Subject: Electric field rover that carries crates and picks fruit

Hello,

We are a small farm-robot firm supplying fruit growers and contractors. They are short of pickers, so we want an autonomous four-wheel rover with two picking arms that also carries the crates. We expect to build 20 a year.

It drives in rough alleys, in rain, mud and dust. With its wheels straight and arms tucked in, it must be no wider than 1,100 mm, and no longer than 2,000 mm for our trailer. Empty, it may weigh 320 kg. Keep 300 mm clear under the body for ridges and hoses. It must turn on the spot, drive sideways, reach 4.5 km/h, climb 10 degrees fully laden on soft soil, and hold there without power.

The deck carries 250 kg on a flat area of at least 600 by 700 mm, and crates must not slide off its front or sides. Each arm lifts 1 kg and holds fruit of 50 to 80 mm. It should reach 800 mm beyond the rover's side at 1 m height, and 500 mm beyond it at 1.7 m. Our other tools need the flange ISO 9409-1-31.5-4-M5.

One charge must last an eight-hour shift at 500 W on average. Our chargers are 48 V. One person must be able to take the battery out without a hoist and without unloading the deck. People walk beside the rover, so it needs an emergency stop within reach on each side and one by radio. A dead rover must be towable from the front with our drawbar, which has a 19 mm pin.

We assemble, weld and do light machining ourselves. Around us are the usual moulders, foundries, forges, sheet-metal and tube shops, machinists, extruders, gear cutters, printing bureaus, rubber and composite shops, platers, painters and electronics assemblers.

Regards,
Head of product

The designer's answer:

**1. What the alley and the crates ask**

The main groups add up to about 288 kg: chassis 43, four corners 145, battery 46, electrics 8, arch and rails 13.6, arms 33. I size with that.

- Wheel load, laden: (288 + 250) × 9.81 / 4 = 1,320 N.
- Climbing: 915 N for 10 degrees plus about 520 N for soft soil (10% of the weight). That is 1,435 × 0.2 / 4 = 72 N m a wheel.
- Energy: 500 W × 8 h = 4.0 kWh.

**2. Four corners that each drive, steer and spring**

Skid steering is simpler. But turning on dry ground at a 1,300 mm wheelbase takes about 0.8 × 5,280 N × 0.65 m = 2,700 N m. The wheels' rated 1,800 N at half the 710 mm track gives 640. It could not drive sideways either. A beam axle at wheel-centre height, 200 mm, would break the 300 mm clearance. So each wheel hangs on its own arm beside a tub whose floor is 422 mm up.

**3. Arms at the rear corners, crates ahead of them**

Pedestals at mid-length would leave no flat length over about 460 mm. At the rear they leave about 670 by 800 mm between pedestals and rail feet. Side and front rails of 16 mm steel tube keep the crates on. Under a plain side rail, crates lower than 170 mm could slide out, so a second tube is welded between its legs, 26 mm above the deck. The two add 1.1 kg. Each pedestal has four M10 screws, all into the 16 mm rear frame, so no sheet carries an arm.

**4. A battery that leaves downward**

Lifting 45 kg out through the deck would mean unloading it. The pack sits on a floor hatch. With the hatch's screws out, it hangs on three M6 rods. These wind it down 267 mm until its top is 19 mm below the floor, where a trolley takes it. The 48 V, 100 Ah pack holds 4.8 kWh.

**5. Torque inside the wheel**

A direct-drive motor would need nine times the 10 N m that fits the rim. A 9.5 to 1 planetary gear gives 90 N m rated at 72 rpm, which is 5.4 km/h. The planet carrier's 166 N m peak reaction goes into an involute spline on the axle; a key takes only the stator and brake. The brake holds 16 N m at the rotor, where the slope asks 915 × 0.2 / 4 / 9.5 = 4.8.

**6. Steering past a right angle**

The fork's raked legs set the axle 70 mm beyond the steering axis, toward the rover's nose or tail. This lengthens the wheelbase, but it costs torque: 1,320 N × 0.8 × 0.07 m = 74 N m at a standstill, and up to 90 on a heavily loaded wheel. A 100 to 1 strain wave drive gives 95 rated and 160 peak. Two taper roller bearings carry the spindle. Range is ±95 degrees, with stop pins at 98. A slip ring would have to pass three motor phases and signals for little more than half a turn, so the wheel cable winds three times round the steering motor and runs down the hollow spindle.

**7. Springing within the tyre's headroom**

Rigid corners would lift a wheel on rough ground. Parallel links would keep the steering axis upright but double the pivots. One swing arm tilts it by at most 6.3 degrees, which I accept. Travel at the wheel is 30 mm up and 50 down. More bump would bring a crosswise tyre against the floor; only a few millimetres are left, against which tolerances and caked mud are still to be added up. The spring (80 N/mm) gives 2,400 N with the arm level, against about (1,320 − 290) × 466 / 263 = 1,820 N at an average wheel, laden.

**8. Arm joints sized straight out**

| Joint | Needed | Rated |
|---|---|---|
| J1, on a 10 degree slope | 10 N m | 50 |
| J2 | 38 N m | 60 |
| J3 | 16 N m | 26 |
| J4, J5 | 3.4 N m | 6 |
| J6, tool axis | little, as the load lies near the axis | 6 |

J2's figure is (0.6 + 0.55 + 1.8 + 0.96) kg m × 9.81, for link, elbow, wrist and fruit. J1 to J3 use flat hollow reducers whose crossed roller bearings carry the links. J4 to J6 are bought sealed actuators, 52 mm across, with the ISO flange on their output.

**9. Holding fruit without crushing it**

Two fingers with rubber pads in a vee open to about 100 mm. Lifting 1 kg at a friction of 0.6 takes 9.81 / 1.2 = 8.2 N a finger. The nut's 85 N gives 42.5 × 38 / 111 = 14.5 N. The M6 screw holds its grip without current.

**10. Stopping, and moving a dead rover**

Buttons on both slopes of the arch and a radio stop open a two-channel relay. It drops two contactors in series, and all brakes close. For towing, a key switch frees the wheels from a separate battery, and a 20 mm hole in the bumper takes the drawbar pin. The steering stays braked unless a button is held.

**How it is made, at 20 a year**

- Tub, deck sheets and trays: laser-cut 5052 sheet, folded where needed. No tools to pay for.
- Deck frames: laser-cut 6061 plate, tapped after welding so that distortion does not move the threads.
- Forks: 10 mm S355, bent, then drilled in a jig so that both legs line up.
- Pedestals and upper arms: sand-cast A356, as they are hollow with curved walls. This asks for 2 degrees of draft and machined seats.
- Turrets, elbows, housings and wrists: milled 6061, with pockets that a cutter can reach.
- Hub parts, spindles and axles: turned.
- Steering caps, turret covers, wrist cheeks and palms: printed PA12.
- Bought: motors, reducers, brakes, bearings, dampers, tyres, battery, controllers and sensors.

**Cables**

Each corner has a 7 mm wheel cable and a 5 mm supply and bus cable. They leave the tub by glands and follow the swing arm. Each arm has one supply and bus line, run through the joints' bores from board to board.

**Order of assembly**

1. Weld tub, ribs and deck frame; fit the bumper.
2. Build and test joint drives and hub motors on the bench.
3. Build the corners, pin them to the tub, fit the dampers.
4. Fit the harness; raise trays and battery from below.
5. Fit deck sheets, rails and arch.
6. Build each arm: turntable and turret on the J1 drive, the pedestal from below, then outward to the gripper, threading the cable. Screw it to the deck.
7. Check encoder zeros, stop and release circuits.

For service, a wheel drops out with its lead through a slit in the fork's leg.

**Check against the brief**

- Width 1,100 mm: met, 955 over the fork screws. Driving sideways, the tyres span up to 1,250.
- Length 2,000 mm: met, about 1,700.
- Mass 320 kg: 288 by estimate; to be weighed.
- Clearance 300 mm: met, 400 under the battery's nuts and 370 at full bump.
- Turning on the spot, driving sideways: met by range, ±95 degrees where they ask 64 and 90. At 90 N m, or 1,610 N on the wheel, the steering's rating leaves only 5% in hand; the worst wheel's load, with crates to one side, is to be worked out, and the torque to be tested on dry ground.
- 4.5 km/h: met, 5.4.
- 10 degrees laden: met for torque, 72 of 90 N m; grip on soft soil to be tested. Holding: met, the brake has three times the need.
- Deck area: met, 670 by 800 mm, flat but for screw heads 3 mm high. Crate retention: met for crates taller than 26 mm; low ones are stopped at the sides by the rails' lower tubes, and at the front by the 20 mm edge of the arch's base. 250 kg: to be load-tested, with gauges where the front frame narrows beside the dampers.
- 1 kg, fruit of 50 to 80 mm: met by the figures above; grip on wet fruit to be tested.
- Reach: met, about 910 mm beyond the side at 1 m and 630 at 1.7 m.
- Tool flange: met, four M5 on a 31.5 mm circle, with a 20 mm centring bore and a 5 mm pin.
- Eight hours: met with a new battery, 4.8 against 4.0 kWh; once it has aged to 83% nothing is left in hand, and the pack must be replaced or a larger one fitted.
- 48 V charging: met, by a 25 A socket behind a 30 A fuse.
- Battery removal: met, by hand from below, with at most 230 N on a rod; the trolley isn't drawn.
- Stops on both sides and by radio: met, with the buttons 1.22 m up and 130 mm in from the side; the radio's hand transmitter is bought to match the relay's receiver and supplied with each rover, but not drawn.
- Towing: met, up to 5 km/h and for about 55 minutes on the release battery, but only straight or on an arc set by hand, as the steering is braked. Whether that will do on bends must still be asked of the buyer. An arm whose brakes are released sinks, how fast isn't known, so it must be propped or held first.
- Rain, mud and dust: seals, hoods and drains are in place; to be tested.
- 20 a year: met, with no moulding or die-casting tools.

design.py (build123d, millimetres) builds the pieces and their assembly, and ends with product, the parts list, where each made piece names the folder of its shop programs. Part 1 of 6:

FILE: design.py
"""Four-wheel-steer farm rover with two picking arms. x runs from nose to tail, +y is its right side, z is up."""

import functools
import math
from bisect import bisect
from collections import defaultdict
from contextlib import contextmanager
from itertools import accumulate
from types import SimpleNamespace

from build123d import *


# ---- Sizes. Tables of corners are (a, b) or (a, b, radius); turned profiles are (radius, z) or (radius, z, chamfer). ----
CLEAR = {3: 3.4, 4: 4.5, 5: 5.5, 6: 6.6, 8: 9, 10: 11}  # clearance holes
SINK = {3: 6.5, 4: 8, 5: 10}  # counterbores for cap screws
PILOT = 2.3  # for 2.9 tapping screws in nylon
SLIP, BOND, EPOXY, PLAY = 0.04, 0.05, 0.4, 0.6  # on the diameter: play of a sliding seat, a bonded one, a bonded one of raw faces, and of printed or cut pieces
WELD_GAP = 0.15  # on each side of a piece that is welded into a cut slot
SNUG, TIGHT = 0.01, 0.02  # interference of bearings on shafts (k5), and of bearings and pins in their bores (N7)
PIN_ROOM = 2  # of a blind hole beyond its dowel pin. A pin is pressed into a hole TIGHT under its size and slides into one TIGHT over it; both are reamed
DOWEL_TRAVEL = 1  # each way, in the slot that takes the second dowel pin of a pair

# Tub
TUB_X, TUB_Y, TUB_CORNER, TUB_SEAM = 700, 220, 80, 585
FLOOR_Z, FLOOR_T, WALL_T, WALL_BEND = 422, 3, 2.5, 4
WALL_Z = FLOOR_Z + FLOOR_T
FRAME_Z, FRAME_T, DECK_T, HOOD_T = 743, 16, 3, 2
DECK_Z = FRAME_Z + FRAME_T + DECK_T
WALL_H = FRAME_Z - WALL_Z
BULKHEAD_X, BULKHEAD_T, BULKHEAD_BEND, BULKHEAD_FLANGE, BULKHEAD_H = 246, 3, 4, 70, 300
BULKHEAD_WINDOW, BULKHEAD_WINDOW_Z = (300, 190), 615
BULKHEAD_BOLT, BACKER_BOLT, BONDING_STUD = (202, 574), (108, 461), (-460, 630)
BACKER_X, BACKER_H, BACKER_T = (96, 252), 110, 10  # leads a pivot's moments into floor and bulkhead
BATTERY_HATCH, END_HATCH, HATCH_LAP, CLINCH_HOLE = (340, 380), (184, 372), 20, 8.7  # openings in the floor
GASKET_T, SPACER = 3, (6.4, 12, 2)  # the spacers limit the foam's squeeze to a third
HATCH_Z = FLOOR_Z - SPACER[2]
GUIDE_X, GUIDE_BOLT_Z, GUIDE_SECTION, GUIDE_L, GUIDE_RAMP = 49, (474, 567), (16, 30), 135, (8, 20)
LOWERING_RODS = [(e * (BATTERY_HATCH[0] + HATCH_LAP) / 2, y) for e, y in ((1, 150), (1, -150), (-1, 0))]  # the battery hangs between three rods, which wind it down; it fits one way only
LOWERING_ROD_L, DOME_NUT_THREAD, JAM_NUT_H, STOP_NUT_Z = 300, 7, 5.2, 696  # the rods' stop nuts land after 267, with the battery 19 below the floor
DRAIN_HOLE, FLOOR_DRAIN = 12, (215, 0)  # one in each bay of the tub
RIB_T, RIB_H, RIB_TIP, RIB_BLEND, RIB_WINDOW, RIB_WINDOWS_Y = 6, 90, 15, 60, (90, 46), (-165, -55, 55, 165)
GLAND_X, HARNESS_Z, GLAND_HOLE, GROMMET_HOLE, GROMMET_BORE = (275, 305), 462, 12.2, 20, 15
ISOLATOR_AT, DISPLAY_AT, DISPLAY_CUT, BUTTONS_AT = (28, 668), (-64, 656), (46, 24), [(-45, 616), (-73, 616)]
FAN_AT, FAN_PITCH, CHARGE_AT, VENT_AT = (-65, 620), 71.5, (65, 540), (65, 650)
VENT_HOOD, VENT_HOOD_DROP = (90, 110, 26), 10
TOW_SWITCH_AT, RELEASE_BUTTONS_AT = (-65, 510), {1: (20, 510), -1: (-20, 510), 0: (0, 475)}  # the switch opens the wheels' brakes; the buttons those of each arm and of the steering
BUMPER_Z, BUMPER_T, BUMPER_X, BUMPER_Y, BUMPER_WING, BUMPER_STAY_Y = 428, 20, -815, 128, 62, 98
HITCH_X, HITCH_Y, HITCH_HOLE = -852, 42, 20
HITCH_BAR, GUSSET, GUSSET_T, GUSSET_Y = (250, 25, 20), (95, 110), 6, 118  # behind the nose

# Deck
DECK_X, DECK_Y, FRAME_X, EDGE_W, SILL_Y = 620, 425, 318, 25, (193, 233)
FRONT_BAND_X, REAR_BAND_X, WING_WINDOW_X, END_BAR_W = (345, 375), 388, 402, 40
BAND_NOTCH_Y = (250, 322)  # the front frame is cut back to its rib between sill and damper
DECK_BAR, DECK_BAR_X = (30, 6), 85
SEAM_Y, SEAM_GAP, HOOD_X, TAIL_SEAM_X = 208, 2, -420, 376
EDGE_Y = DECK_Y - EDGE_W / 2
LID_BOLTS = [(x, 199) for x in (-290, -6, 250)]
WING_BOLTS = [(-290, 226), (-6, 226), (250, 226), (-6, 377), (-160, EDGE_Y), (140, EDGE_Y)]
TAIL_BOLTS, TAIL_CORNER = [(688, 70), (688, 197)], (TUB_X, SEAM_Y - SEAM_GAP / 2, 4)
HOOD_BOLTS, ARCH_BOLTS = [(-440, 215), (-602, 285)], [(-434, EDGE_Y)]
HOOD_HOLE_AT, HOOD_HOLE = (-520, 0), (104, 360)  # no wider than the tub
ARM_CABLE_AT = (460, 165)
RAIL_D, RAIL_WALL, RAIL_SEAT = 16, 3, 16.2
SIDE_RAIL_X, SIDE_RAIL_Z, SIDE_RAIL_R = (-325, 280), 940, 100
FRONT_RAIL_X, FRONT_RAIL_Y, FRONT_RAIL_Z, FRONT_RAIL_R = -385, 325, 920, 75
FOOT, FOOT_PITCH = (48, 25, 20), 32
LOOP_D, LOOP_W, LOOP_LEG, LOOP_L, LOOP_R, LOOP_Y, LOOP_TILT = 12, 46, 18, 58, 20, 310, 35  # tempered steel: 4.9 kN across the legs before they yield
LOOP_PIN, LOOP_PIN_AT, LOOP_SEAT = 5, 30, 12.2  # the legs pass through the frame and are pinned in it, so far from its edge

# Arch and lamp bar
ARCH_X, ARCH_Y, ARCH_Z, ARCH_SLOPE = -497, 422, 1295, 150
ARCH_W, ARCH_T, ARCH_WALL, ARCH_R, ARCH_MITRE = 90, 25, 3, 3, 22.5
BASE_T, BASE_W, BASE_NOSE_W, BASE_BACK_W, HOOD_INSET, CABLE_SLOT = 20, 28, 50, 12, 12, 40
HOOD_Y, HOOD_LAP, HOOD_TONGUE, BEAD_ROOM = 391, 8, (44, 5.5), 6  # tongues cover the cable slots, up to legs and stand
BASE_TOP = DECK_Z + BASE_T
ARCH_LEG_L = ARCH_Z - ARCH_SLOPE - BASE_TOP - ARCH_T / 2 * math.tan(math.radians(ARCH_MITRE))
ARCH_SLOPE_L = ARCH_SLOPE * math.sqrt(2) - ARCH_T * math.tan(math.radians(ARCH_MITRE))
ARCH_TOP_L = 2 * (ARCH_Y - ARCH_SLOPE) - ARCH_T * math.tan(math.radians(ARCH_MITRE))
STOP_HOLE, STOP_BACK_HOLE, STOP_BOX, STOP_BOX_PITCH = 22.3, 48, (70, 84, 26), 70
GNSS_Y, GNSS_PITCH, LIDAR_X, LIDAR_PITCH, STEREO_X, STEREO_Y = 216, 26, 7, (48, 36), -33, 100
RADIO, RADIO_X, RADIO_WALL, RADIO_BOLT_Y = (100, 270, 52), 7, 3, 124
MODULE, MODULE_Y, MODULE_PITCH, ARCH_CABLE_HOLE = (76, 54, 26), 70, 50, 12
KEY_HOLE = 9  # lets a screw and its key through the far wall of the arch
WHIP_Y, WHIP_Z = (-107, -55, 55, 107), 22
STOP_WHIP_Y = WHIP_Y[1]
LAMP_BAR, LAMP_BAR_L, LAMP_BAR_X, LAMP_BAR_Z = 80, 420, -703, 888
STAND, STAND_X = (36, 120), -682
LAMP_Y, LAMP_D, LAMP_PITCH, LAMP_WINDOW, CAMERA_WINDOW, CAMERA_Z = 135, 66, 82, (110, 52), (96, 32), 6
WINDOW_LAP, WINDOW_T = 4, 3  # the panes are bonded behind their openings

# Suspension
TRACK_Y, PIVOT_X, PIVOT_Z, PIVOT_D = 355, 184, 460, 35
BRACKET_W, BRACKET_T, BRACKET_BEND, BRACKET_Y, BRACKET_Z, BRACKET_EAR_R = 104, 5, 10, 404, 535, 38
BRACKET_SLOT, BRACKET_SLOT_Y = (60, 6), 278
BLOCK_Y, BLOCK_W, BLOCK_Z, BLOCK_BOLTS = 311, 100, (428, 512), [(x, z) for x in (-36, 36) for z in (441, 497)]
BLOCK_WALL, BLOCK_POCKET_L, BLOCK_POCKET_R = 5, 78, 8.5
SLEEVE_D, SLEEVE_L, BUSH = 47, 83.5, (39, 26, 47, 2)  # bush: outside, length, flange, its thickness
TUBE_W, TUBE_H, TUBE_WALL, TUBE_R, TUBE_X, TUBE_CAP_T = 40, 25, 2, 4, 214, 3
CHEEK_T, CHEEK_L, CHEEK_H = 5, 85, 42
END_PLATE_T, END_PLATE_W, END_PLATE_Z, END_BOLTS = 8, 104, (428, 532), [(y, z) for y in (-37, 37) for z in (468, 515)]
END_PINS = [(y, 491) for y in (-37, 37)]
DAMPER_TOP, DAMPER_FOOT, EYE_W, EYE_D = (360, 712), (450, 508), 21.8, 26
CLEVIS_W = EYE_W + PLAY  # between the welded lugs that take a damper's eye
DAMPER_L = math.dist(DAMPER_TOP, DAMPER_FOOT)
ARM_LUG_T, DECK_LUG_T, DECK_LUG_W, LUG_R = 5, 8, 76, 16
SPRING_D, SPRING_WIRE, SPRING_TURNS, SPRING_SEATS = 66, 9.5, 7.5, (32, 44)  # seats: from the upper and the lower eye
BUMP_RUBBER = (12, 32, 30)  # on the damper's rod; it takes the last 8 mm of the stroke
BUMP, DROOP = 3.6, 6.3  # degrees: 30 and 50 mm at the wheel; at full bump a steered tyre still clears the floor
PIN_HEAD, PIN_FLATS, PIN_COLLAR, PIN_BORE = (42, 7), 36, 2, (25, 150)

# Steering
STEER_X, BOX, BOX_R, BOX_EDGE, BOX_Z = 580, (180, 172), 16, 3, 450
BOX_H, BOX_WALL, BOX_BOLT_WALL, BOX_RIB, BOX_POCKET_H, BOX_POCKET_R = 113, 4, 18, 5, 103, 11  # pockets
BOX_BOLT_WALL_Y, BOX_CABLE_WALL = 47, 6  # the thick wall is as wide as the swing plate's bolts need
BOX_SIDE_THREAD_Z, BOX_END_THREAD_Z, BOX_THREAD_L = 32, 60, 9  # M5, for a mudguard
BOX_BOSSES = [(74, 55), (104, 82), (122, BOX_POCKET_H)]  # round the bearings, the reducer and its flange: diameter, height
TAPER, TAPER_Z, SEAL_LAND = (35, 62, 18), (10, 42), 45  # taper roller bearings 32007, heights in the housing
STEER_SEAT, STEER_CABLE_HOLE, STEER_CABLE_AT, STEER_CABLE_Y = 99, 16, 46, 62
WHEEL_CABLE, BUS_CABLE, CABLE_SHIFTS = 7, 5, (2.1, -2.9)  # shifts: of each in the twin seal
SLEEVE_SQUEEZE, TWIN_SQUEEZE, SEAL_SQUEEZE = 0.5, 1.4, 2  # of the cable seals, on the diameter
CAP, CAP_H, CAP_R, CAP_WALL, CAP_EDGE = 118, 97, 16, 2.5, 5
CAP_SCREW_Z = 7
CABLE_BEND = 3.2  # radius, in diameters of the cable
COIL_R, COIL_TURNS, COIL_Z, COIL_TILT = 46, 3, (26, 88.5), 25  # the wheel cable's coil round the motor; its foot and its crest above the housing
HORN_ANGLE, HORN_PLUG, HORN_W, HORN_REACH, HORN_Z = -45, 16, 13, 25, (1.5, 12)  # the horn points away from the cables' corner
CROWN_Z, CROWN_PCD = 438, 58
STEER_RANGE, OVERRUN, STEER_STOP_R, STEER_STOP_D = 95, 3, 48, 8  # stop pins meet OVERRUN degrees past a joint's range
SPINDLE_BORE, TANG, TANG_Z = 16, (32, 28), (83, 94.5)  # a hexagon, over its corners and flats: 65 MPa at 90 N m, 116 at the peak
SPINDLE = [(8, 0, 0.5), (40, 0, 0.5), (40, 10, 0.5), (22.5, 10), (22.5, 22, 1), (17.5 + SNUG / 2, 22), (17.5 + SNUG / 2, 40), (17.5, 42), (17.5, TANG_Z[0] - 2.5), (TANG[0] / 2, TANG_Z[0] - 1), (TANG[0] / 2, TANG_Z[1], 0.5), (8, TANG_Z[1], 0.5)]
SPINDLE_THREAD = (TANG_Z[0] - 13, TANG_Z[0] - 1)  # M35 x 1.5 for the lock nut KM7
FORK_W, FORK_T, FORK_BEND, FORK_GAP, FORK_SHOULDER, FORK_TAIL, TRAIL = 78, 10, 12, 214, 52, 30, 70
AXLE_Z, AXLE_BLOCK, AXLE_BLOCK_L, AXLE_BOLT_PITCH = 200, (50, 32), 29, 30
AXLE_BOX, AXLE_LOOP, WHEEL_CABLE_HOLE, DIMPLE = (54, 76, 38), 45, 9, (6.2, 1.5)
WHEEL_SOCKET_D, BLOCK_LEAD_IN, CROWN_SLOT, CABLE_WAY_R = 16, 1.5, 18, 2
GUARD_W, GUARD_H, GUARD_GROOVE, GUARD_START, GUARD_DROP = 26, 12, 9.5, -22, 84  # the cable's channel under the crown

# Hub drive, along the axle from the wheel's middle
TYRE_D, TYRE_W, TYRE_LUGS, LUG_H = 400, 124, 20, 8
RIM_D, DRUM_D, DRUM_BORE, DRUM_Z, BEAD_Z, HUB_PCD, HUB_SCREWS = 275, 254, 232, 48, 45, 243, 6  # the drum is a 10 inch bead seat
TYRE_GRIP = 1  # by which drum and flanges squeeze the beads
HUB_BEARING, HUB_SEAL, ROTOR_BEARING = (20, 47, 14), (20, 35, 7), (25, 52, 20.6)
HUB_FACE_Z, AXLE_END, AXLE_FLATS, AXLE_FLAT_L, AXLE_BORE, AXLE_EXIT, AXLE_EXIT_Z = 56, 91, 16, 13, 9, 8, -50
KEY, KEY_Z, HUB_FLOAT = (8, 5, 14), -37, 0.3  # the key takes the 16 N m of stator and brake
SPLINE_MODULE, SPLINE_TEETH, SPLINE_ANGLE, SPLINE_Z, SPLINE_RUN_OUT = 1, 23, 25, 24, 12  # the involute spline takes the planet carrier's 166 N m with 15 MPa on its flanks
HOT_TIGHT = 0.035  # of the wheel's bearings in their aluminium covers, which keep their grip up to 80 C; play C4 makes up for it when cold
AXLE_END_R, AXLE_R, HUB_SEAT_R, BELL_SEAT_R = (HUB_BEARING[0] + SNUG) / 2, (ROTOR_BEARING[0] + SNUG) / 2, (HUB_BEARING[1] - HOT_TIGHT) / 2, (ROTOR_BEARING[1] - TIGHT) / 2
AXLE_RELIEF_R = (ROTOR_BEARING[0] - SLIP) / 2  # the rotor's bearing slides up to its seat
AXLE = [(0, -AXLE_END), (AXLE_END_R, -AXLE_END, 1), (AXLE_END_R, HUB_FLOAT - HUB_FACE_Z), (AXLE_R, HUB_FLOAT - HUB_FACE_Z, 0.5), (AXLE_R, -29), (15, -29), (15, -26), (AXLE_R, -26), (AXLE_R, -6),
        (AXLE_RELIEF_R, -5), (AXLE_RELIEF_R, HUB_FACE_Z, 0.5), (AXLE_END_R, HUB_FACE_Z), (AXLE_END_R, AXLE_END, 1), (0, AXLE_END)]
HUB_COVER = [(DRUM_D / 2, BEAD_Z, 0.5), (RIM_D / 2, BEAD_Z, 2), (RIM_D / 2, 58, 2), (111, 58), (107, 63), (46, 63), (43, 77), (17.5, 77, 0.5), (17.5, 70), (HUB_SEAT_R, 70),
             (HUB_SEAT_R, HUB_FACE_Z, 0.5), (105, HUB_FACE_Z), (109, DRUM_Z), (DRUM_D / 2, DRUM_Z)]
HUB_GROOVE = (222, 266, 4)  # the ring in which the cover screws lie: inside, outside, depth
HUB_POCKETS, HUB_RIBS, HUB_RIB = (80, 206, 4), 6, 6  # inside the covers: from, to, depth
GEAR_FLANGE_T, DRUM_WELL = 3, (240, -29, 26)  # the well between the tyre's seats: diameter, from, to
DRUM = [(DRUM_BORE / 2, -DRUM_Z, 0.5), (DRUM_D / 2 - SLIP, -DRUM_Z, 1), (DRUM_D / 2 - SLIP, DRUM_Z - GEAR_FLANGE_T, 1), (DRUM_BORE / 2, DRUM_Z - GEAR_FLANGE_T, 0.5)]
HUB_STATOR, HUB_STATOR_Z, HUB_MAGNETS = (110, 170), (-38, -8), (171.4, 186)
STATOR_CARRIER = [(12.5 + BOND / 2, -45, 0.5), (58, -45, 0.5), (58, -38), (55 - BOND / 2, -38), (55 - BOND / 2, -8, 0.5), (50, -8, 0.5), (50, -29), (12.5 + BOND / 2, -29, 0.5)]
HUB_BRAKE_PCD, HUB_BRAKE_Z, BRAKE_LEAD_HOLE, SUN_PCD, BELL_AIR_HOLE = 86, (-29, -5), 8.5, 76, 42
CARRIER_WINDOW, CARRIER_WINDOW_PCD = 20, 56
BELL_HUB, BELL_FLATS, BELL_FLATS_Z, DISC_PLAY = 62, 57, (-15, -3), 0.2  # the brake's disc floats on a steel hexagon: 19 MPa at 16 N m
BELL_BEARING_Z, BELL_WEB_Z, BRAKE_HUB_Z, BRAKE_HUB_FLANGE = (-26, -5.4), (2, 7), -28, (86, 2.5)
BELL_SPIGOT_R, BELL_SPIGOT_Z, BRAKE_HUB_FACE = BELL_SEAT_R - SLIP, BELL_BEARING_Z[1] + 0.1, BELL_WEB_Z[0] - BRAKE_HUB_FLANGE[1]
BRAKE_HUB = [(23, BRAKE_HUB_Z, 0.3), (BELL_FLATS / 2 - 0.25, BRAKE_HUB_Z, 0.5), (BELL_FLATS / 2 - 0.25, BELL_FLATS_Z[0]), (BELL_HUB / 2, BELL_FLATS_Z[0] + 3), (BELL_HUB / 2, BRAKE_HUB_FACE),
             (BRAKE_HUB_FLANGE[0] / 2, BRAKE_HUB_FACE, 0.3), (BRAKE_HUB_FLANGE[0] / 2, BELL_WEB_Z[0], 0.3), (BELL_SEAT_R, BELL_WEB_Z[0], 0.5), (BELL_SEAT_R, BELL_BEARING_Z[0]), (23, BELL_BEARING_Z[0])]
ROTOR_BELL = [(22, BELL_SPIGOT_Z), (BELL_SPIGOT_R, BELL_SPIGOT_Z, 0.3), (BELL_SPIGOT_R, BELL_WEB_Z[0]), (90, BELL_WEB_Z[0]), (90, -7), (93 + BOND / 2, -7), (93 + BOND / 2, -39), (97, -39, 0.5),
              (97, BELL_WEB_Z[1], 1), (22, BELL_WEB_Z[1], 0.5)]
HUB_RATIO = 9.5

# Joint drives, along the axis from the reducer's seat toward its output
# The joints have room only for flat reducers: at J1 and J2 the hat type, size 25 (110 across); at J3 and in the steering the slimmer cup type, sizes 20 (70 across) and 32 (112 across).
LARGE = SimpleNamespace(name="Large", flange=110, flange_t=8, body=88, rear=-16, top=12, out=72, face=16, out_pcd=56, out_m=5, pcd=99, m=5, input=36, cup=46,
                        can=75, pilot=None, can_flange=87, can_pcd=81, can_screws=4, motor=70, stack=10, winding=5, air=51, rotor_bore=40, brake=58, brake_t=11, brake_seat=28,
                        brake_pcd=49, bearing=(25, 37, 7), bore=20, tube=(18, 15), ring=38, lead=31.5, wire=1.8, flats=26, pin=5, case_pin=5, case_pin_at=15)
SMALL = SimpleNamespace(name="Small", flange=70, flange_t=22, body=70, rear=0, top=22, out=50, face=26, out_pcd=36, out_m=4, pcd=63, m=3, input=24, cup=32,
                        can=55, pilot=57, can_flange=70, can_pcd=63, can_screws=6, motor=50, stack=14, winding=4, air=35, rotor_bore=26, brake=40, brake_t=10, brake_seat=20,
                        brake_pcd=34, bearing=(17, 26, 5), bore=13.5, tube=(12, 9.5), ring=26, lead=21.7, wire=1.5, flats=18, pin=4, case_pin=3, case_pin_at=30)
STEERING = SimpleNamespace(**{**vars(LARGE), **dict(name="Steering", flange=112, body=96, rear=-19, top=20, out=78, face=24, out_pcd=60, pcd=104, m=4, stack=18, case_pin=4)})
for size in (LARGE, SMALL, STEERING):
    size.kit = SMALL if size is SMALL else LARGE  # whose brake, bearing, encoders and board it takes
    size.stack_z = size.rear - 10 - size.stack  # the stator's shoulder
    size.wall_z = size.stack_z - size.winding - 1.5 - size.brake_t  # inside of the can's end wall
    size.back_z = size.wall_z - size.bearing[2] - 1
    size.board_z = size.back_z - 5
    size.end_z = size.board_z - 6
LEAD_HOLE, LEAD_ANGLES = 2.8, (246, 262, 278, 294)  # a hole for each phase (1 mm2, in the small motor 0.5) and one for the brake's pair
CAN_SPIGOT, CAN_FIT = 2.5, 0.02  # the motor's can is centred in the reducer's back
ENCODER_W, ENCODER_L, ENCODER_GAP, ENCODER_HEAD = 5, 5, 0.4, (4, 8)  # the output's ring is read on its rim, the motor's on its face, each across this gap
SERVO_D, SERVO_L, SERVO_FACE, SERVO_OUT, SERVO_BORE, SERVO_PCD = 52, 45, 4, 40, 8, 46.5  # wrist actuators
TOOL_PCD, TOOL_RECESS, TOOL_PIN = 31.5, (20, 4), 5  # tool flange ISO 9409-1-31.5-4-M5: bolt circle, centring bore, pin; all three wrist actuators have it
SERVO_SOCKET, SERVO_SOCKET_X = (4.5, 8, 5), 8  # keyed sockets pass the bus on, two in each actuator's back and one in its side
SIDE_SOCKET_Z, PLUG_H, PLUG_LEAD = -38, 7.5, 6  # an angled plug stands so high, and its lead leaves sideways at this height

# Arms. Places along the joint axes are given as x of the rover.
ARM_X, ARM_Y = 460, 273
PEDESTAL_D, PEDESTAL_H, PEDESTAL_WALL, STEP_D, STEP_H, DRAFT, CAST_R = 320, 74, 5, 212, 88, 2, 3
LUG_REACH, LUG_W, LUG_RIB, LUG_FOOT, LUG_H_TOP, LUG_PCD = 200, 62, 9, 12, 68, 360
PEDESTAL_SOLE, PEDESTAL_PIN_R, PEDESTAL_PIN_ANGLE, FRAME_EAR_R = (278, 8), 147, 135, 15  # the foot's inner flange, on which it is sealed to the deck: bore, height
J1_RANGE, J1_STOP_R, J1_STOP_D = 160, 69, 10
TURNTABLE_D, TURNTABLE_Z, TURNTABLE_WEB = 176, (91, 125), 11
SHOULDER, TURRET_X, TURRET_T, TURRET_HEAD, TURRET_WALL, TURRET_EDGE = (155, 135), 440, 57, 122, 8, 4
TURRET_RELIEF, TURRET_FLOOR, TURRET_SILL, TURRET_BOLTS = (150, 10), 14, 16, [(u, z) for u in (-60, 60) for z in (20, 42)]
TURRET_BACK, TURRET_FRONT = [(-76, 0), (-76, 46, 6), (-14, 46, 60), (60, 108, 150)], [(116, 52, 80), (80, 10, 12), (80, 0)]
TURRET_COVER_BOLTS, TURRET_POST = [(-72, 24), (-40, 8), (45, 8), (26, 74), (155, 192), (212, 135)], (26, 56, 64, 26)
TURRET_COVER_HOLE = 3.6  # the coarse clearance hole for M3, as the cover is long and printed
SHOULDER_SEAT_X, LINK_X, ELBOW_SEAT_X, UPPER_ARM_L = 467, 423, 453, 360
LINK_WALL, SHOULDER_BARREL, SHOULDER_RING, ELBOW_BARREL = 4.5, (88, 78, -45), (100, 17), (72, 59, -35)  # outside, bore, capped end
LINK_ROWS = [(0, -36, 36, -36, 25), (35, -42, 36, -36, 25), (70, -51, 30, -33, 25), (142, -56, 17, -27, 25), (223, -46, 11, -24, 25), (309, -30, 19, -27, 24), (335, -26, 22, -31, 24),
             (UPPER_ARM_L, -24, 24, -31, 24)]
ELBOW_X, ELBOW_T, ELBOW_WALL, ELBOW_EDGE, FOREARM_X, FOREARM_RISE, ELBOW_FRONT = 451, 67, 7, 2, 483, 40, 82
ELBOW_OUTLINE = [(42, 4, 14), (ELBOW_FRONT, 4, 3), (ELBOW_FRONT, 74, 3), (48, 84, 30), (-56, 84, 6), (-62, 42, 20)]
ELBOW_COVER_BOLTS = [(60, 7.5), (40, 80.5), (-48, 80.5), (0, -32.5)]
COVER_T, COLLAR_PCD = 2, 58
WRIST_FUSE, WRIST_FUSE_X, ELBOW_CABLE_Z = (30, 12, 12), -3, 54  # on the elbow's upper wall, behind the cover
ROLL_FACE, FOREARM, FOREARM_D, FOREARM_WALL = 108, (130, 262), 28, 4  # along the forearm from the elbow
ROLL_COLLAR = [(26 + SLIP, ELBOW_FRONT, 0.5), (32.5, ELBOW_FRONT, 0.5), (32.5, 110, 1), (20.5, 110), (20.5, 104), (26 + SLIP, 104)]
ROLL_HUB = [(5, ROLL_FACE - 3, 0.5), (10 - SLIP / 2, ROLL_FACE - 3, 0.5), (10 - SLIP / 2, ROLL_FACE), (20, ROLL_FACE), (20, 114), (25, 114, 0.5), (25, FOREARM[0], 2), (10 - EPOXY / 2, FOREARM[0]),
            (10 - EPOXY / 2, 158, 1), (5, 158, 0.5)]
FOREARM_PINS = (144, 241)
WRIST_S, FORK_T2, FORK_SLOT, FORK_LOBE = 360, 38, 27, 31
FORK_ROWS = [(-112, 21, 21, 2), (-103, 30, 30, 2.4), (-88, 37, 37, 3.2), (-72, 35, FORK_T2, 4), (-42, 25, FORK_T2, 5), (-18, 27, FORK_T2, 5), (0, 30, FORK_T2, 5)]  # along, half width, half depth, fullness
FORK_COLLAR, FORK_NECK, FORK_THROAT, FORK_BOLTS = (46, -138, 12), 41, -62, [(-86, u) for u in (-21, 21)]  # collar: diameter, start, length
SOCKET_NECK, SOCKET_HEAD, SOCKET_SLOT, LIMITER = 34, (58, 24, 22), (16, 18), (4.5, 7, 10, 10, 1)  # head: across, thick, long; limiter: bore, outside, length, flange, its thickness
WRIST_BARREL, WRIST_BEARING, DRUM_S, WRIST_D, TOOL_FACE, WRIST_PLATE_PCD = 59, (30, 37, 4), 40, 86, 87, 70
DRUM_NECK, DRUM_FLOOR, DRUM_BOLT_PCD, WRIST_CHAMBER, WRIST_WAY = (64, 34), 45, 58, (40, 29), (12, 20)  # the chamber holds the slack of two leads; the way to it: diameter, floor
CHEEK_PLATE, CHEEK_PLATE_TAIL, FORK_TUNNEL = (48, 7), (22, 54), (11, 5)
GRIP_BASE_H, PALM_PCD, GRIP_MOTOR_Z, GRIP_EARS = 24, 60, 31.3, 44  # from the tool flange
PALM, PALM_TOP, FINGER_PIVOT, NUT_PIN, NUT = (112, 38), 62, (47, 45), 9, (26, 10, 12)
FINGER_T, FINGER_Y, FINGER_BORE, KNUCKLE, FINGERTIP = 8, 5.5, 4.05, (43, 127), (29, 172)
PIVOT_SCREW, PIVOT_HEAD_Y = (4, 30, 3, 6), 17  # shoulder and its length, thread and its length
GRIP_CLOSE, GRIP_OPEN = 7.7, 6.7
GRIP_SEAL, GRIP_BUFFER, GRIP_BORE = (6.5, 37.6, 2), (6.5, 14, 2), 37  # rubber at both ends of the nut's way
GRIP_DRIVER, GRIP_DRIVER_X, DRIVER_SOCKET_H = (6, 32, 24), 21, 2  # it stands on edge beside the motor
DRIVER_SOCKETS = {"winding A": (12, 8), "winding B": (12, 15), "encoder": (-12, 12), "bus": (0, 2.5)}
TIP_VEE = 18  # degrees: the pads cup the fruit
UPPER_ARM_LEAN, FOREARM_PITCH = 8, 47
POSE = {1: SimpleNamespace(turn=2, roll=0, tool=-42), -1: SimpleNamespace(turn=-3, roll=0, tool=0)}

# Electrics
BATTERY, BATTERY_BOLTS = (330, 370, 250), [(-70, -150), (70, -150), (-70, 150), (100, 150)]  # one bolt is offset, so that the pack fits its hatch one way only
TRAY, TRAY_X, TRAY_T, BUFFER_H = (172, 360), 478, 3, 20
TRAY_Z = HATCH_Z + BUFFER_H
BUFFERS = [(x, y) for x in (-74, 74) for y in (-168, 168)]
BOARD, BOARD_T, BOARD_AT, BOARD_HOLES, STANDOFF_H = (100, 80), 1.6, (-30, 108), [(x, y) for x in (-45, 45) for y in (-35, 35)], 10
# Boxes on the trays: size, places, pitch of their two screws
FRONT_UNITS = {"Wheel controller": ((140, 100, 42), [(0, -105)], 110), "Contactor": ((66, 56, 70), [(-45, -24), (-45, 36)], 50), "Main fuse": ((70, 28, 34), [(40, -28)], 50),
               "Converter": ((74, 62, 32), [(40, 28)], 56), "Safety relay": ((46, 80, 70), [(55, 112)], 30)}
REAR_UNITS = {"Wheel controller": ((140, 100, 42), [(0, -108)], 110), "Computer": ((150, 110, 62), [(0, 95)], 120), "Fuse block": ((130, 50, 36), [(0, -30)], 100),
              "Release unit": ((130, 40, 70), [(0, 17.5)], 100), "Charge fuse": ((70, 26, 34), [(0, 165)], 50)}


# ---- Modelling helpers ----
ON = (Align.CENTER, Align.CENTER, Align.MIN)
CUT = Mode.SUBTRACT


def polar(radius, angle, centre=(0, 0)):
    return centre[0] + radius * math.cos(math.radians(angle)), centre[1] + radius * math.sin(math.radians(angle))


def touching(point, centre, radius, side):
    """Where a line from the point touches the circle; side 1 is anticlockwise from the point, seen from the centre."""
    away = math.atan2(point[1] - centre[1], point[0] - centre[0])
    return polar(radius, math.degrees(away + side * math.acos(radius / math.dist(point[:2], centre))), centre)


def circle_of(d, count, start=0):
    return [polar(d / 2, start + 360 * i / count) for i in range(count)]


def both(points):
    """The points and their mirror images on the other side."""
    return [(x, k * y) for x, y in points for k in (1, -1)]


def mirrored(half):
    """A whole outline from its +y half."""
    return [*half, *((p[0], -p[1], *p[2:]) for p in reversed(half))]


def broken(profile):
    """A turned profile with its chamfers as corners of their own."""
    out = []
    for before, corner, after in zip([profile[-1], *profile], profile, [*profile[1:], profile[0]]):
        for other in (before, after) if len(corner) > 2 else (corner,):
            share = corner[2] / math.dist(corner[:2], other[:2]) if len(corner) > 2 else 0
            out.append(tuple(a + share * (b - a) for a, b in zip(corner[:2], other[:2])))
    return out


def outline(corners, plane=Plane.XY):
    """A sketch through the corners, rounded where they have a radius."""
    area = sum(a[0] * b[1] - a[1] * b[0] for a, b in zip(corners, [*corners[1:], corners[0]]))
    with BuildSketch(plane, mode=Mode.PRIVATE) as sketch:
        Polygon(*[c[:2] for c in (corners if area > 0 else corners[::-1])], align=None)
        for c in corners:
            if len(c) > 2:
                fillet(sketch.vertices().sort_by_distance((c[0], c[1], 0))[0], c[2])
    return sketch.sketch


def rounded_sketch(w, h, r):
    with BuildSketch() as sketch:
        RectangleRounded(w, h, r)
    return sketch.sketch


def within_reach(sketch, r):
    """What a cutter of this radius clears of the sketch."""
    with BuildSketch() as cleared:
        for face in sketch.faces():
            add(Face(face.outer_wire().offset_2d(-r).offset_2d(r)))
    return cleared.sketch


def turn(profile, mode=Mode.ADD):
    revolve(outline(broken(profile), Plane.XZ), Axis.Z, mode=mode)


def disc(d, z0, z1, at=((0, 0),), mode=Mode.ADD, plane=Plane.XY):
    with Locations(*[plane.location * Pos(x, y, min(z0, z1)) for x, y in at]):
        Cylinder(d / 2, abs(z1 - z0), align=ON, mode=mode)


def drill(d, z0, z1, at=((0, 0),), plane=Plane.XY):
    disc(d, z0, z1, at, CUT, plane)


def drill_blind(d, mouth, floor, at, plane=Plane.XY):
    """A hole that ends in the point of a 118 degree drill."""
    drill(d, mouth, floor, at, plane)
    with Locations(*[plane.location * Pos(x, y, floor) * Rot(180 * (floor < mouth), 0, 0) for x, y in at]):
        Cone(d / 2, 0, 0.3 * d, align=ON, mode=CUT)


def block(w, h, z0, z1, at=((0, 0),), r=0, mode=Mode.ADD, plane=Plane.XY):
    with BuildSketch(plane.offset(min(z0, z1)), mode=Mode.PRIVATE) as sketch:
        with Locations(*at):
            RectangleRounded(w, h, r) if r else Rectangle(w, h)
    extrude(sketch.sketch, abs(z1 - z0), dir=plane.z_dir, mode=mode)


def pierce(d, at):
    """Round holes in the sketch that is being drawn."""
    with Locations(*at):
        Circle(d / 2, mode=CUT)


def rim(part, end=-1):
    """The outer edges of a part's top (or bottom) face."""
    return part.faces().filter_by(Plane.XY).group_by(Axis.Z)[end].sort_by(SortBy.AREA)[-1].outer_wire().edges()


def dowel_slots(d, places, first):
    """For second dowel pins: each slot is as wide as a sliding hole and points to the first pin, so that their pitch is free."""
    with BuildSketch() as slots:
        for x, y in places:
            with Locations((x, y)):
                SlotCenterToCenter(2 * DOWEL_TRAVEL, d + TIGHT, rotation=math.degrees(math.atan2(y - first[1], x - first[0])))
    return slots.sketch


def plate(flat, thickness):
    with BuildPart() as part:
        extrude(flat, thickness, dir=(0, 0, 1))
    return part.part


def k_factor(thickness, radius):
    return 0.38 if radius <= thickness else 0.43


def allowance(thickness, radius, angle):
    return math.radians(angle) * (radius + k_factor(thickness, radius) * thickness)


def bend_lines(thickness, radius, angle, legs):
    """Where the bends and the end lie in the flat, for outside lengths from y = 0 to each sharp corner and on to the end."""
    back, zone, y, lines = (radius + thickness) * math.tan(math.radians(angle / 2)), allowance(thickness, radius, angle), 0, []
    for i, leg in enumerate(legs[:-1]):
        y += leg - back * (2 if i else 1) + zone
        lines.append(y - zone / 2)
    return lines, y + legs[-1] - back


def folded(flat, thickness, radius, angle, lines):
    """The flat, folded up along x at each line and at its mirror image."""
    zone, far = allowance(thickness, radius, angle), 2000
    strip = lambda a, b: Solid.extrude((flat & Face.make_rect(far, abs(b - a), Plane((0, (a + b) / 2, 0)))).face(), (0, 0, thickness))
    solids = [strip(zone / 2 - lines[0], lines[0] - zone / 2)]
    for k in (1, -1):
        place = Location()
        for line, following in zip(lines, [*lines[1:], far]):
            start, hinge = k * (line - zone / 2), Pos(0, k * (line - zone / 2), thickness + radius)
            across = strip(start, start + k * zone).faces().sort_by(Axis.Y)[0 if k > 0 else -1]
            solids.append(place * Solid.revolve(across, angle, Axis(hinge.position, (k, 0, 0))))
            place = place * hinge * Rot(k * angle, 0, 0) * hinge.inverse() * Pos(0, -k * zone)
            solids.append(place * strip(k * (line + zone / 2), k * (following - zone / 2)))
    with BuildPart() as part:
        add(solids)
    return part.part


def tube(w, h, wall, r, length, mitres=(0, 0)):
    """Box section along z from 0, w along x; a mitre tilts that end across y."""
    block(w, h, -h, length + h, r=r)
    block(w - 2 * wall, h - 2 * wall, -h, length + h, r=max(r - wall, 0), mode=CUT)
    for z, mitre, keep in ((0, mitres[0], Keep.TOP), (length, mitres[1], Keep.BOTTOM)):
        split(bisect_by=Plane((0, 0, z), z_dir=(0, -math.tan(math.radians(mitre)), 1)), keep=keep)


def section(x, y0, y1, z0, z1, n, slope):
    """The outline across X at x, widest at z = 0. n: 2 an ellipse, 6 nearly square. Both halves lean in by slope, the draft."""
    y, half, edges = (y0 + y1) / 2, (y1 - y0) / 2, []
    for high in (z1, z0):
        lean, turns = slope * abs(high), [k * math.pi / 400 for k in range(401)]
        rise = [abs(math.sin(t)) ** (2 / n) if 0 < k < 400 else 0 for k, t in enumerate(turns)]
        fine = [Vector(x, y + (half - lean * r) * math.copysign(abs(math.cos(t)) ** (2 / n), math.cos(t)), high * r) for t, r in zip(turns, rise)]
        run = [0, *accumulate((b - a).length for a, b in zip(fine, fine[1:]))]
        spots = [(bisect(run, s := run[-1] * k / 12) - 1, s) for k in range(1, 12)]
        points = [fine[0], *(fine[i] + (fine[i + 1] - fine[i]) * ((s - run[i]) / (run[i + 1] - run[i])) for i, s in spots), fine[-1]]
        ways = [Vector(0, -lean, way * high).normalized() * (run[-1] / 12) for way in (1, -1)]
        edges.append(Edge.make_spline(points, ways, parameters=list(range(13)), scale=False))
    return Wire(edges)


def flowing(rows, wall=0.0, draft=0.0, count=16):
    """A smooth solid along X through rows (x, y0, y1, z0, z1, n), taken at even steps on curves that never overshoot them. With wall: the room inside."""
    rates = [[(v - u) / (b[0] - a[0]) for u, v in zip(a, b)] for a, b in zip(rows, rows[1:])]
    slopes = [rates[0], *([2 * p * q / (p + q) if p * q > 0 else 0 for p, q in zip(a, b)] for a, b in zip(rates, rates[1:])), rates[-1]]
    wires = []
    for i in range(count):
        x = rows[0][0] + i * (rows[-1][0] - rows[0][0]) / (count - 1)
        k = min(bisect([r[0] for r in rows], x) - 1, len(rows) - 2)
        h = rows[k + 1][0] - rows[k][0]
        t = (x - rows[k][0]) / h
        r = [(1 + 2 * t) * (1 - t) ** 2 * a + t * (1 - t) ** 2 * h * p + t * t * (3 - 2 * t) * b + t * t * (t - 1) * h * q for a, b, p, q in zip(rows[k], rows[k + 1], slopes[k], slopes[k + 1])]
        wires.append(section(x, r[1] + wall, r[2] - wall, r[3] + wall, r[4] - wall, r[5], math.tan(math.radians(draft))))
    return Solid.make_loft(wires)


def handed(part, hand):
    """A piece of the right arm, or its mirror image for the left."""
    if hand > 0:
        return part
    with BuildPart() as left:
        add(mirror(part, Plane.XY, mode=Mode.PRIVATE))
    return left.part


# Planes whose z runs along +y and +x, for holes from the side: their points are (z, x) and (y, z)
ALONG_Y, ALONG_X = Plane.ZX, Plane.YZ


# ---- Tub and deck ----
TUB_END = [(TUB_X, TUB_Y - TUB_CORNER), (TUB_X - TUB_CORNER, TUB_Y)]
DECK_END = [*TUB_END, (DECK_X, DECK_Y - TUB_CORNER), (DECK_X - TUB_CORNER, DECK_Y)]
NOSE_END = [(-x, y) for x, y in DECK_END]
END_WALL_LINES, END_WALL_END = bend_lines(WALL_T, WALL_BEND, 45, [TUB_Y - TUB_CORNER, TUB_CORNER * math.sqrt(2), TUB_X - TUB_CORNER - TUB_SEAM])
BULKHEAD_LINES, BULKHEAD_END = bend_lines(BULKHEAD_T, BULKHEAD_BEND, 90, [TUB_Y - WALL_T, BULKHEAD_FLANGE])
PEDESTAL_BOLTS = [(ARM_X + x, ARM_Y + y) for x, y in circle_of(LUG_PCD, 4, 45)]
PEDESTAL_PINS = [polar(PEDESTAL_PIN_R, angle, (ARM_X, ARM_Y)) for angle in (0, PEDESTAL_PIN_ANGLE)]
LOOP_PINS = both([(DECK_X - LOOP_PIN_AT, LOOP_Y + e * LOOP_W / 2) for e in (1, -1)])
SIDE_FOOT_BOLTS = [(x + e * FOOT_PITCH / 2, EDGE_Y) for x in SIDE_RAIL_X for e in (-1, 1)]
FRONT_FOOT_BOLTS = [(FRONT_RAIL_X, FRONT_RAIL_Y + e * FOOT_PITCH / 2) for e in (-1, 1)]
DECK_THREADS = {5: LID_BOLTS + WING_BOLTS + TAIL_BOLTS + SIDE_FOOT_BOLTS + FRONT_FOOT_BOLTS, 6: HOOD_BOLTS + ARCH_BOLTS, 10: PEDESTAL_BOLTS}


def tap_deck(x0, x1, y0, y1, origin=(0, 0)):
    """The threads of the deck's screws that fall on one member of the frame."""
    for m, points in DECK_THREADS.items():
        if here := [(x - origin[0], y - origin[1]) for x, y in both(points) if x0 < x < x1 and y0 < y < y1]:
            drill(m, 0, FRAME_T, here)


HATCHES = {0: BATTERY_HATCH, -TRAY_X: END_HATCH, TRAY_X: END_HATCH}  # battery and trays come out downward, so that nothing on the deck is disturbed


def hatch_bolts(opening):
    w, h = opening[0] / 2, opening[1] / 2
    return both([(e * x, y) for e in (1, -1) for x, y in ((w - 40, h + HATCH_LAP / 2), (w + HATCH_LAP / 2, h - 90))])


def hatch_holes(opening):
    return hatch_bolts(opening) + (LOWERING_RODS if opening == BATTERY_HATCH else [])


def flat_floor():
    with BuildSketch() as flat:
        add(outline(mirrored([*TUB_END, *((-x, y) for x, y in reversed(TUB_END))])))
        for middle, opening in HATCHES.items():
            with Locations((middle, 0)):
                RectangleRounded(*opening, 8, mode=CUT)
            pierce(CLINCH_HOLE, [(middle + x, y) for x, y in hatch_holes(opening)])
        pierce(DRAIN_HOLE, [FLOOR_DRAIN])
    return flat.sketch


def make_floor():
    return plate(flat_floor(), FLOOR_T)


def flat_hatch(opening, m, bolts):
    with BuildSketch() as flat:
        RectangleRounded(opening[0] + 2 * HATCH_LAP, opening[1] + 2 * HATCH_LAP, HATCH_LAP)
        pierce(CLEAR[6], hatch_holes(opening))
        pierce(CLEAR[m], bolts)
        if opening == END_HATCH:
            pierce(DRAIN_HOLE, [(0, 0)])
    return flat.sketch


def flat_battery_hatch():
    return flat_hatch(BATTERY_HATCH, 8, BATTERY_BOLTS)


def flat_end_hatch():
    return flat_hatch(END_HATCH, 6, BUFFERS)


def make_battery_hatch():
    return plate(flat_battery_hatch(), FLOOR_T)


def make_end_hatch():
    return plate(flat_end_hatch(), FLOOR_T)


def flat_gasket(opening):
    with BuildSketch() as flat:
        RectangleRounded(opening[0] + 2 * HATCH_LAP, opening[1] + 2 * HATCH_LAP, HATCH_LAP)
        RectangleRounded(*opening, 8, mode=CUT)
        pierce(SPACER[1] + PLAY, hatch_holes(opening))
    return flat.sketch


def flat_battery_gasket():
    return flat_gasket(BATTERY_HATCH)


def flat_end_gasket():
    return flat_gasket(END_HATCH)


def make_battery_gasket():
    return plate(flat_battery_gasket(), GASKET_T)


def make_end_gasket():
    return plate(flat_end_gasket(), GASKET_T)


def pivot_holes(e):
    """The holes that side wall and backer share, in their flats."""
    pierce(PIVOT_D + 1, [(e * PIVOT_X, PIVOT_Z - WALL_Z)])
    pierce(CLEAR[8], [(e * (PIVOT_X + x), z - WALL_Z) for x, z in BLOCK_BOLTS])


def flat_pivot_backer():
    with BuildSketch() as flat:
        add(outline([(BACKER_X[0], 0), (BACKER_X[1], 0), (BACKER_X[1], BACKER_H), (PIVOT_X - 50, BACKER_H, 10), (BACKER_X[0], BACKER_H / 2, 10)]))
        pivot_holes(1)
    return flat.sketch


def make_pivot_backer():
    with BuildPart() as backer:
        extrude(flat_pivot_backer(), BACKER_T, dir=(0, 0, 1))
        drill(6, 0, BACKER_T, [(BACKER_BOLT[0], BACKER_BOLT[1] - WALL_Z)])
    return backer.part


def flat_side_wall():
    with BuildSketch() as flat:
        Rectangle(2 * TUB_SEAM, WALL_H, align=(Align.CENTER, Align.MIN))
        pierce(CLEAR[6], [(BONDING_STUD[0], BONDING_STUD[1] - WALL_Z)])
        for e in (1, -1):
            pivot_holes(e)
            pierce(CLEAR[6], [(e * x, z - WALL_Z) for x, z in (BULKHEAD_BOLT, BACKER_BOLT, *((GUIDE_X, z) for z in GUIDE_BOLT_Z))])
            pierce(GLAND_HOLE, [(e * x, HARNESS_Z - WALL_Z) for x in GLAND_X])
            with Locations((e * DAMPER_TOP[0], WALL_H)):
                Rectangle(RIB_T + 2 * WELD_GAP, 2 * RIB_H, mode=CUT)
    return flat.sketch


def make_side_wall():
    return plate(flat_side_wall(), WALL_T)


def flat_nose():
    """x is the height above the floor, y runs round the nose from the rover's right side to its left."""
    at = lambda y, z: (z - WALL_Z, -y)
    with BuildSketch() as flat:
        Rectangle(WALL_H, 2 * END_WALL_END, align=(Align.MIN, Align.CENTER))
        pierce(STOP_HOLE, [at(*ISOLATOR_AT)])
        pierce(12.2, [at(*p) for p in BUTTONS_AT])
        pierce(CLEAR[10], [at(k * BUMPER_STAY_Y, BUMPER_Z + BUMPER_T / 2) for k in (1, -1)])
        with Locations(at(*DISPLAY_AT)):
            Rectangle(*DISPLAY_CUT[::-1], mode=CUT)
    return flat.sketch


def make_nose():
    return folded(flat_nose(), WALL_T, WALL_BEND, 45, END_WALL_LINES)


def flat_tail():  # fan, air inlet, charging socket and brake release
    at = lambda y, z: (z - WALL_Z, y)
    with BuildSketch() as flat:
        Rectangle(WALL_H, 2 * END_WALL_END, align=(Align.MIN, Align.CENTER))
        pierce(STOP_HOLE, [at(*CHARGE_AT), at(*TOW_SWITCH_AT)])
        pierce(12.2, [at(*p) for p in RELEASE_BUTTONS_AT.values()])
        with Locations(at(*FAN_AT), at(*VENT_AT)):
            with GridLocations(FAN_PITCH, FAN_PITCH, 2, 2):
                Circle(CLEAR[4] / 2, mode=CUT)
            with GridLocations(11, 0, 5, 1):
                SlotOverall(56, 6, rotation=90, mode=CUT)
    return flat.sketch


def make_tail():
    return folded(flat_tail(), WALL_T, WALL_BEND, 45, END_WALL_LINES)


def make_vent_hood():
    """Keeps rain and spray from the slots: the air passes from below, round a baffle.."""
    (w, h, deep), middle = VENT_HOOD, [(0, -VENT_HOOD_DROP)]
    sill = -VENT_HOOD_DROP - h / 2
    with BuildPart() as hood:
        block(w, h, 0, deep, middle, r=5)
        fillet(rim(hood), 2)
        block(w - 5, h, 0, deep - 2.5, [(0, -VENT_HOOD_DROP - 2.5)], r=2.5, mode=CUT)
        block(w - 4, 2.5, deep / 2 - 1, deep - 1, [(0, sill + 4)])
        block(w - 4, 2.5, 0, deep / 2, [(0, sill + 19)])
        block(14, 14, 0, deep - 1, FAN_BOLTS)
        drill(CLEAR[4], 0, deep, FAN_BOLTS)
        drill(SINK[4] + 0.5, 8, deep, FAN_BOLTS)
    return hood.part

def flat_bulkhead():
    with BuildSketch() as flat:
        Rectangle(BULKHEAD_H, 2 * BULKHEAD_END, align=(Align.MIN, Align.CENTER))
        with Locations((BULKHEAD_WINDOW_Z - WALL_Z - 10, 0)):
            RectangleRounded(*BULKHEAD_WINDOW[::-1], 30, mode=CUT)
        with Locations(*both([(0, BULKHEAD_END)])):  # notches over the backers
            Rectangle(2 * (BACKER_H + WELD_GAP), 2 * (BULKHEAD_END - TUB_Y + WALL_T + BACKER_T + WELD_GAP), mode=CUT)
        pierce(CLEAR[6], both([(BULKHEAD_BOLT[1] - WALL_Z, BULKHEAD_END - BULKHEAD_FLANGE + BULKHEAD_X - BULKHEAD_BOLT[0])]))
    return flat.sketch


def make_bulkhead():
    return folded(flat_bulkhead(), BULKHEAD_T, BULKHEAD_BEND, 90, BULKHEAD_LINES)


def flat_deck_rib():  # carries the dampers' load into the walls
    end = TRACK_Y - CLEVIS_W / 2 - DECK_LUG_T
    with BuildSketch() as flat:
        add(outline([(x, y, *r) for y, x, *r in mirrored([(0, end), (-RIB_TIP, end), (-RIB_TIP, end - 30, RIB_BLEND), (-RIB_H, TUB_Y + 8)])]))
        with Locations(*[(y, -RIB_H / 2) for y in RIB_WINDOWS_Y]):
            SlotOverall(*RIB_WINDOW, mode=CUT)
    return flat.sketch


def make_deck_rib():
    return plate(flat_deck_rib(), RIB_T)


def flat_deck_lug():
    drop = FRAME_Z - DAMPER_TOP[1]
    with BuildSketch() as flat:
        add(outline([(-DECK_LUG_W / 2, drop), (-DECK_LUG_W / 2, drop - 5), (0, -1.6 * LUG_R, LUG_R), (DECK_LUG_W / 2, drop - 5), (DECK_LUG_W / 2, drop)]))
        pierce(10.3, [(0, 0)])
    return flat.sketch


def make_deck_lug():
    return plate(flat_deck_lug(), DECK_LUG_T)


def flat_frame(e):
    """The frame under one end of the deck: e is -1 at the nose, 1 at the tail, where it also backs the arms."""
    inner, end = DECK_Y - EDGE_W, DECK_X - END_BAR_W
    tip = [TAIL_CORNER, (TUB_X - TUB_CORNER + TUB_Y - TAIL_CORNER[1], TAIL_CORNER[1], 6), TUB_END[1]] if e > 0 else TUB_END
    pad = [(TRAY_X + TRAY[0] / 2 + 6, SILL_Y[0], 6), (TRAY_X + TRAY[0] / 2 + 6, 120, 6)] if e > 0 else [(DECK_X - 8, SILL_Y[0], 6)]
    (near, far), (front, _) = BAND_NOTCH_Y, FRONT_BAND_X
    band = [] if e > 0 else [(FRAME_X, far), (front, far, 6), (front, near, 6), (FRAME_X, near), (FRAME_X, SILL_Y[0]), (front, SILL_Y[0], 6)]
    (bx, by), cut = PEDESTAL_BOLTS[0], sum(DECK_END[2])
    bx, by = bx + FRAME_EAR_R, by + FRAME_EAR_R
    ear = [(bx, cut - bx, 6), (bx, by, FRAME_EAR_R - 1), (cut - by, by, 6)] if e > 0 else []  # for the arm's outer bolt, under the deck's corner
    middle = mirrored([(REAR_BAND_X if e > 0 else FRONT_BAND_X[1], SILL_Y[0], 6), *pad, (TUB_X - 24, 120, 6)])
    wing = [(WING_WINDOW_X, SILL_Y[1], 6), (end, SILL_Y[1], 6), (end, inner - 55, 6), (end - 55, inner, 6), (WING_WINDOW_X, inner, 6)]
    if e < 0:
        wing[0:1] = [(WING_WINDOW_X, far - 26, 6), (FRONT_BAND_X[1], far - 26, 6), (FRONT_BAND_X[1], SILL_Y[1], 6)]
    with BuildSketch() as flat:
        add(outline([(e * x, *rest) for x, *rest in mirrored([*tip, DECK_END[2], *ear, DECK_END[3], (FRAME_X, DECK_Y), *band])]))
        for window, k in ((middle, 1), (wing, 1), (wing, -1)):
            add(outline([(e * x, k * y, r) for x, y, r in window]), mode=CUT)
    return flat.sketch


def make_end_frame(e):
    with BuildPart() as frame:
        extrude(flat_frame(e), FRAME_T, dir=(0, 0, 1))
        tap_deck(*sorted((e * FRAME_X, e * TUB_X)), -DECK_Y, DECK_Y)
        if e > 0:
            drill(6 - TIGHT, 0, FRAME_T, both(PEDESTAL_PINS))
            drill(LOOP_SEAT, DECK_X - END_BAR_W - 1, DECK_X, [(y, FRAME_T / 2) for _, y in LOOP_PINS], ALONG_X)
            drill(LOOP_PIN - TIGHT, 0, FRAME_T, LOOP_PINS)
    return frame.part


def make_front_frame():
    return make_end_frame(-1)


def make_rear_frame():
    return make_end_frame(1)


def make_frame_bar(x0, x1, y0, y1):
    with BuildPart() as bar:
        block(x1 - x0, y1 - y0, 0, FRAME_T)
        tap_deck(x0, x1, y0, y1, ((x0 + x1) / 2, (y0 + y1) / 2))
    return bar.part


def make_edge_bar():
    return make_frame_bar(-FRAME_X, FRAME_X, DECK_Y - EDGE_W, DECK_Y)


def make_sill():
    return make_frame_bar(-FRAME_X, FRAME_X, *SILL_Y)


CROSS_BAR_X = WING_BOLTS[3][0]


def make_cross_bar():
    return make_frame_bar(CROSS_BAR_X - EDGE_W / 2, CROSS_BAR_X + EDGE_W / 2, SILL_Y[1], DECK_Y - EDGE_W)


def make_deck_bar():  # on edge under the lid, flat under its front seam
    with BuildPart() as bar:
        block(DECK_BAR[0], 2 * SILL_Y[0], -DECK_BAR[1] / 2, DECK_BAR[1] / 2)
    return bar.part


def flat_battery_guide():  # its ends are ramped, to lead the battery in
    h, (rise, run), end = GUIDE_SECTION[1], GUIDE_RAMP, GUIDE_L / 2
    return outline(mirrored([(0, end), (h - rise, end), (h, end - run)]))


def make_battery_guide():
    w, h = GUIDE_SECTION
    with BuildPart() as guide:
        extrude(flat_battery_guide(), w, dir=(0, 0, 1))
        drill(6, 0, h, [(k * (GUIDE_BOLT_Z[1] - GUIDE_BOLT_Z[0]) / 2, w / 2) for k in (1, -1)], ALONG_X)
    return guide.part


def flat_deck_wing():
    front, inner = HOOD_X + SEAM_GAP, SEAM_Y + SEAM_GAP / 2
    with BuildSketch() as flat:
        add(outline([(front, inner), (DECK_X, inner), (DECK_X, DECK_Y - 25), (DECK_X - 25, DECK_Y), (front, DECK_Y)]))
        pierce(CLEAR[5], WING_BOLTS + SIDE_FOOT_BOLTS + FRONT_FOOT_BOLTS)
        pierce(CLEAR[10], PEDESTAL_BOLTS[:2])
        pierce(CLEAR[6] + 0.4, PEDESTAL_PINS)
    return flat.sketch


def make_deck_wing():
    return plate(flat_deck_wing(), DECK_T)


def flat_deck_lid():
    with BuildSketch() as flat:
        add(outline(mirrored([(HOOD_X + SEAM_GAP, SEAM_Y - SEAM_GAP / 2), (TAIL_SEAM_X - SEAM_GAP / 2, SEAM_Y - SEAM_GAP / 2)])))
        pierce(CLEAR[5], both(LID_BOLTS))
        pierce(CLEAR[10], both(PEDESTAL_BOLTS[2:3]))
    return flat.sketch


def make_deck_lid():
    return plate(flat_deck_lid(), DECK_T)


def flat_tail_lid():
    with BuildSketch() as flat:
        add(outline(mirrored([(TAIL_SEAM_X + SEAM_GAP / 2, TAIL_CORNER[1]), TAIL_CORNER])))
        pierce(CLEAR[5], both(TAIL_BOLTS))
        pierce(CLEAR[10], both(PEDESTAL_BOLTS[3:]))
        pierce(GROMMET_HOLE, both([ARM_CABLE_AT]))
    return flat.sketch
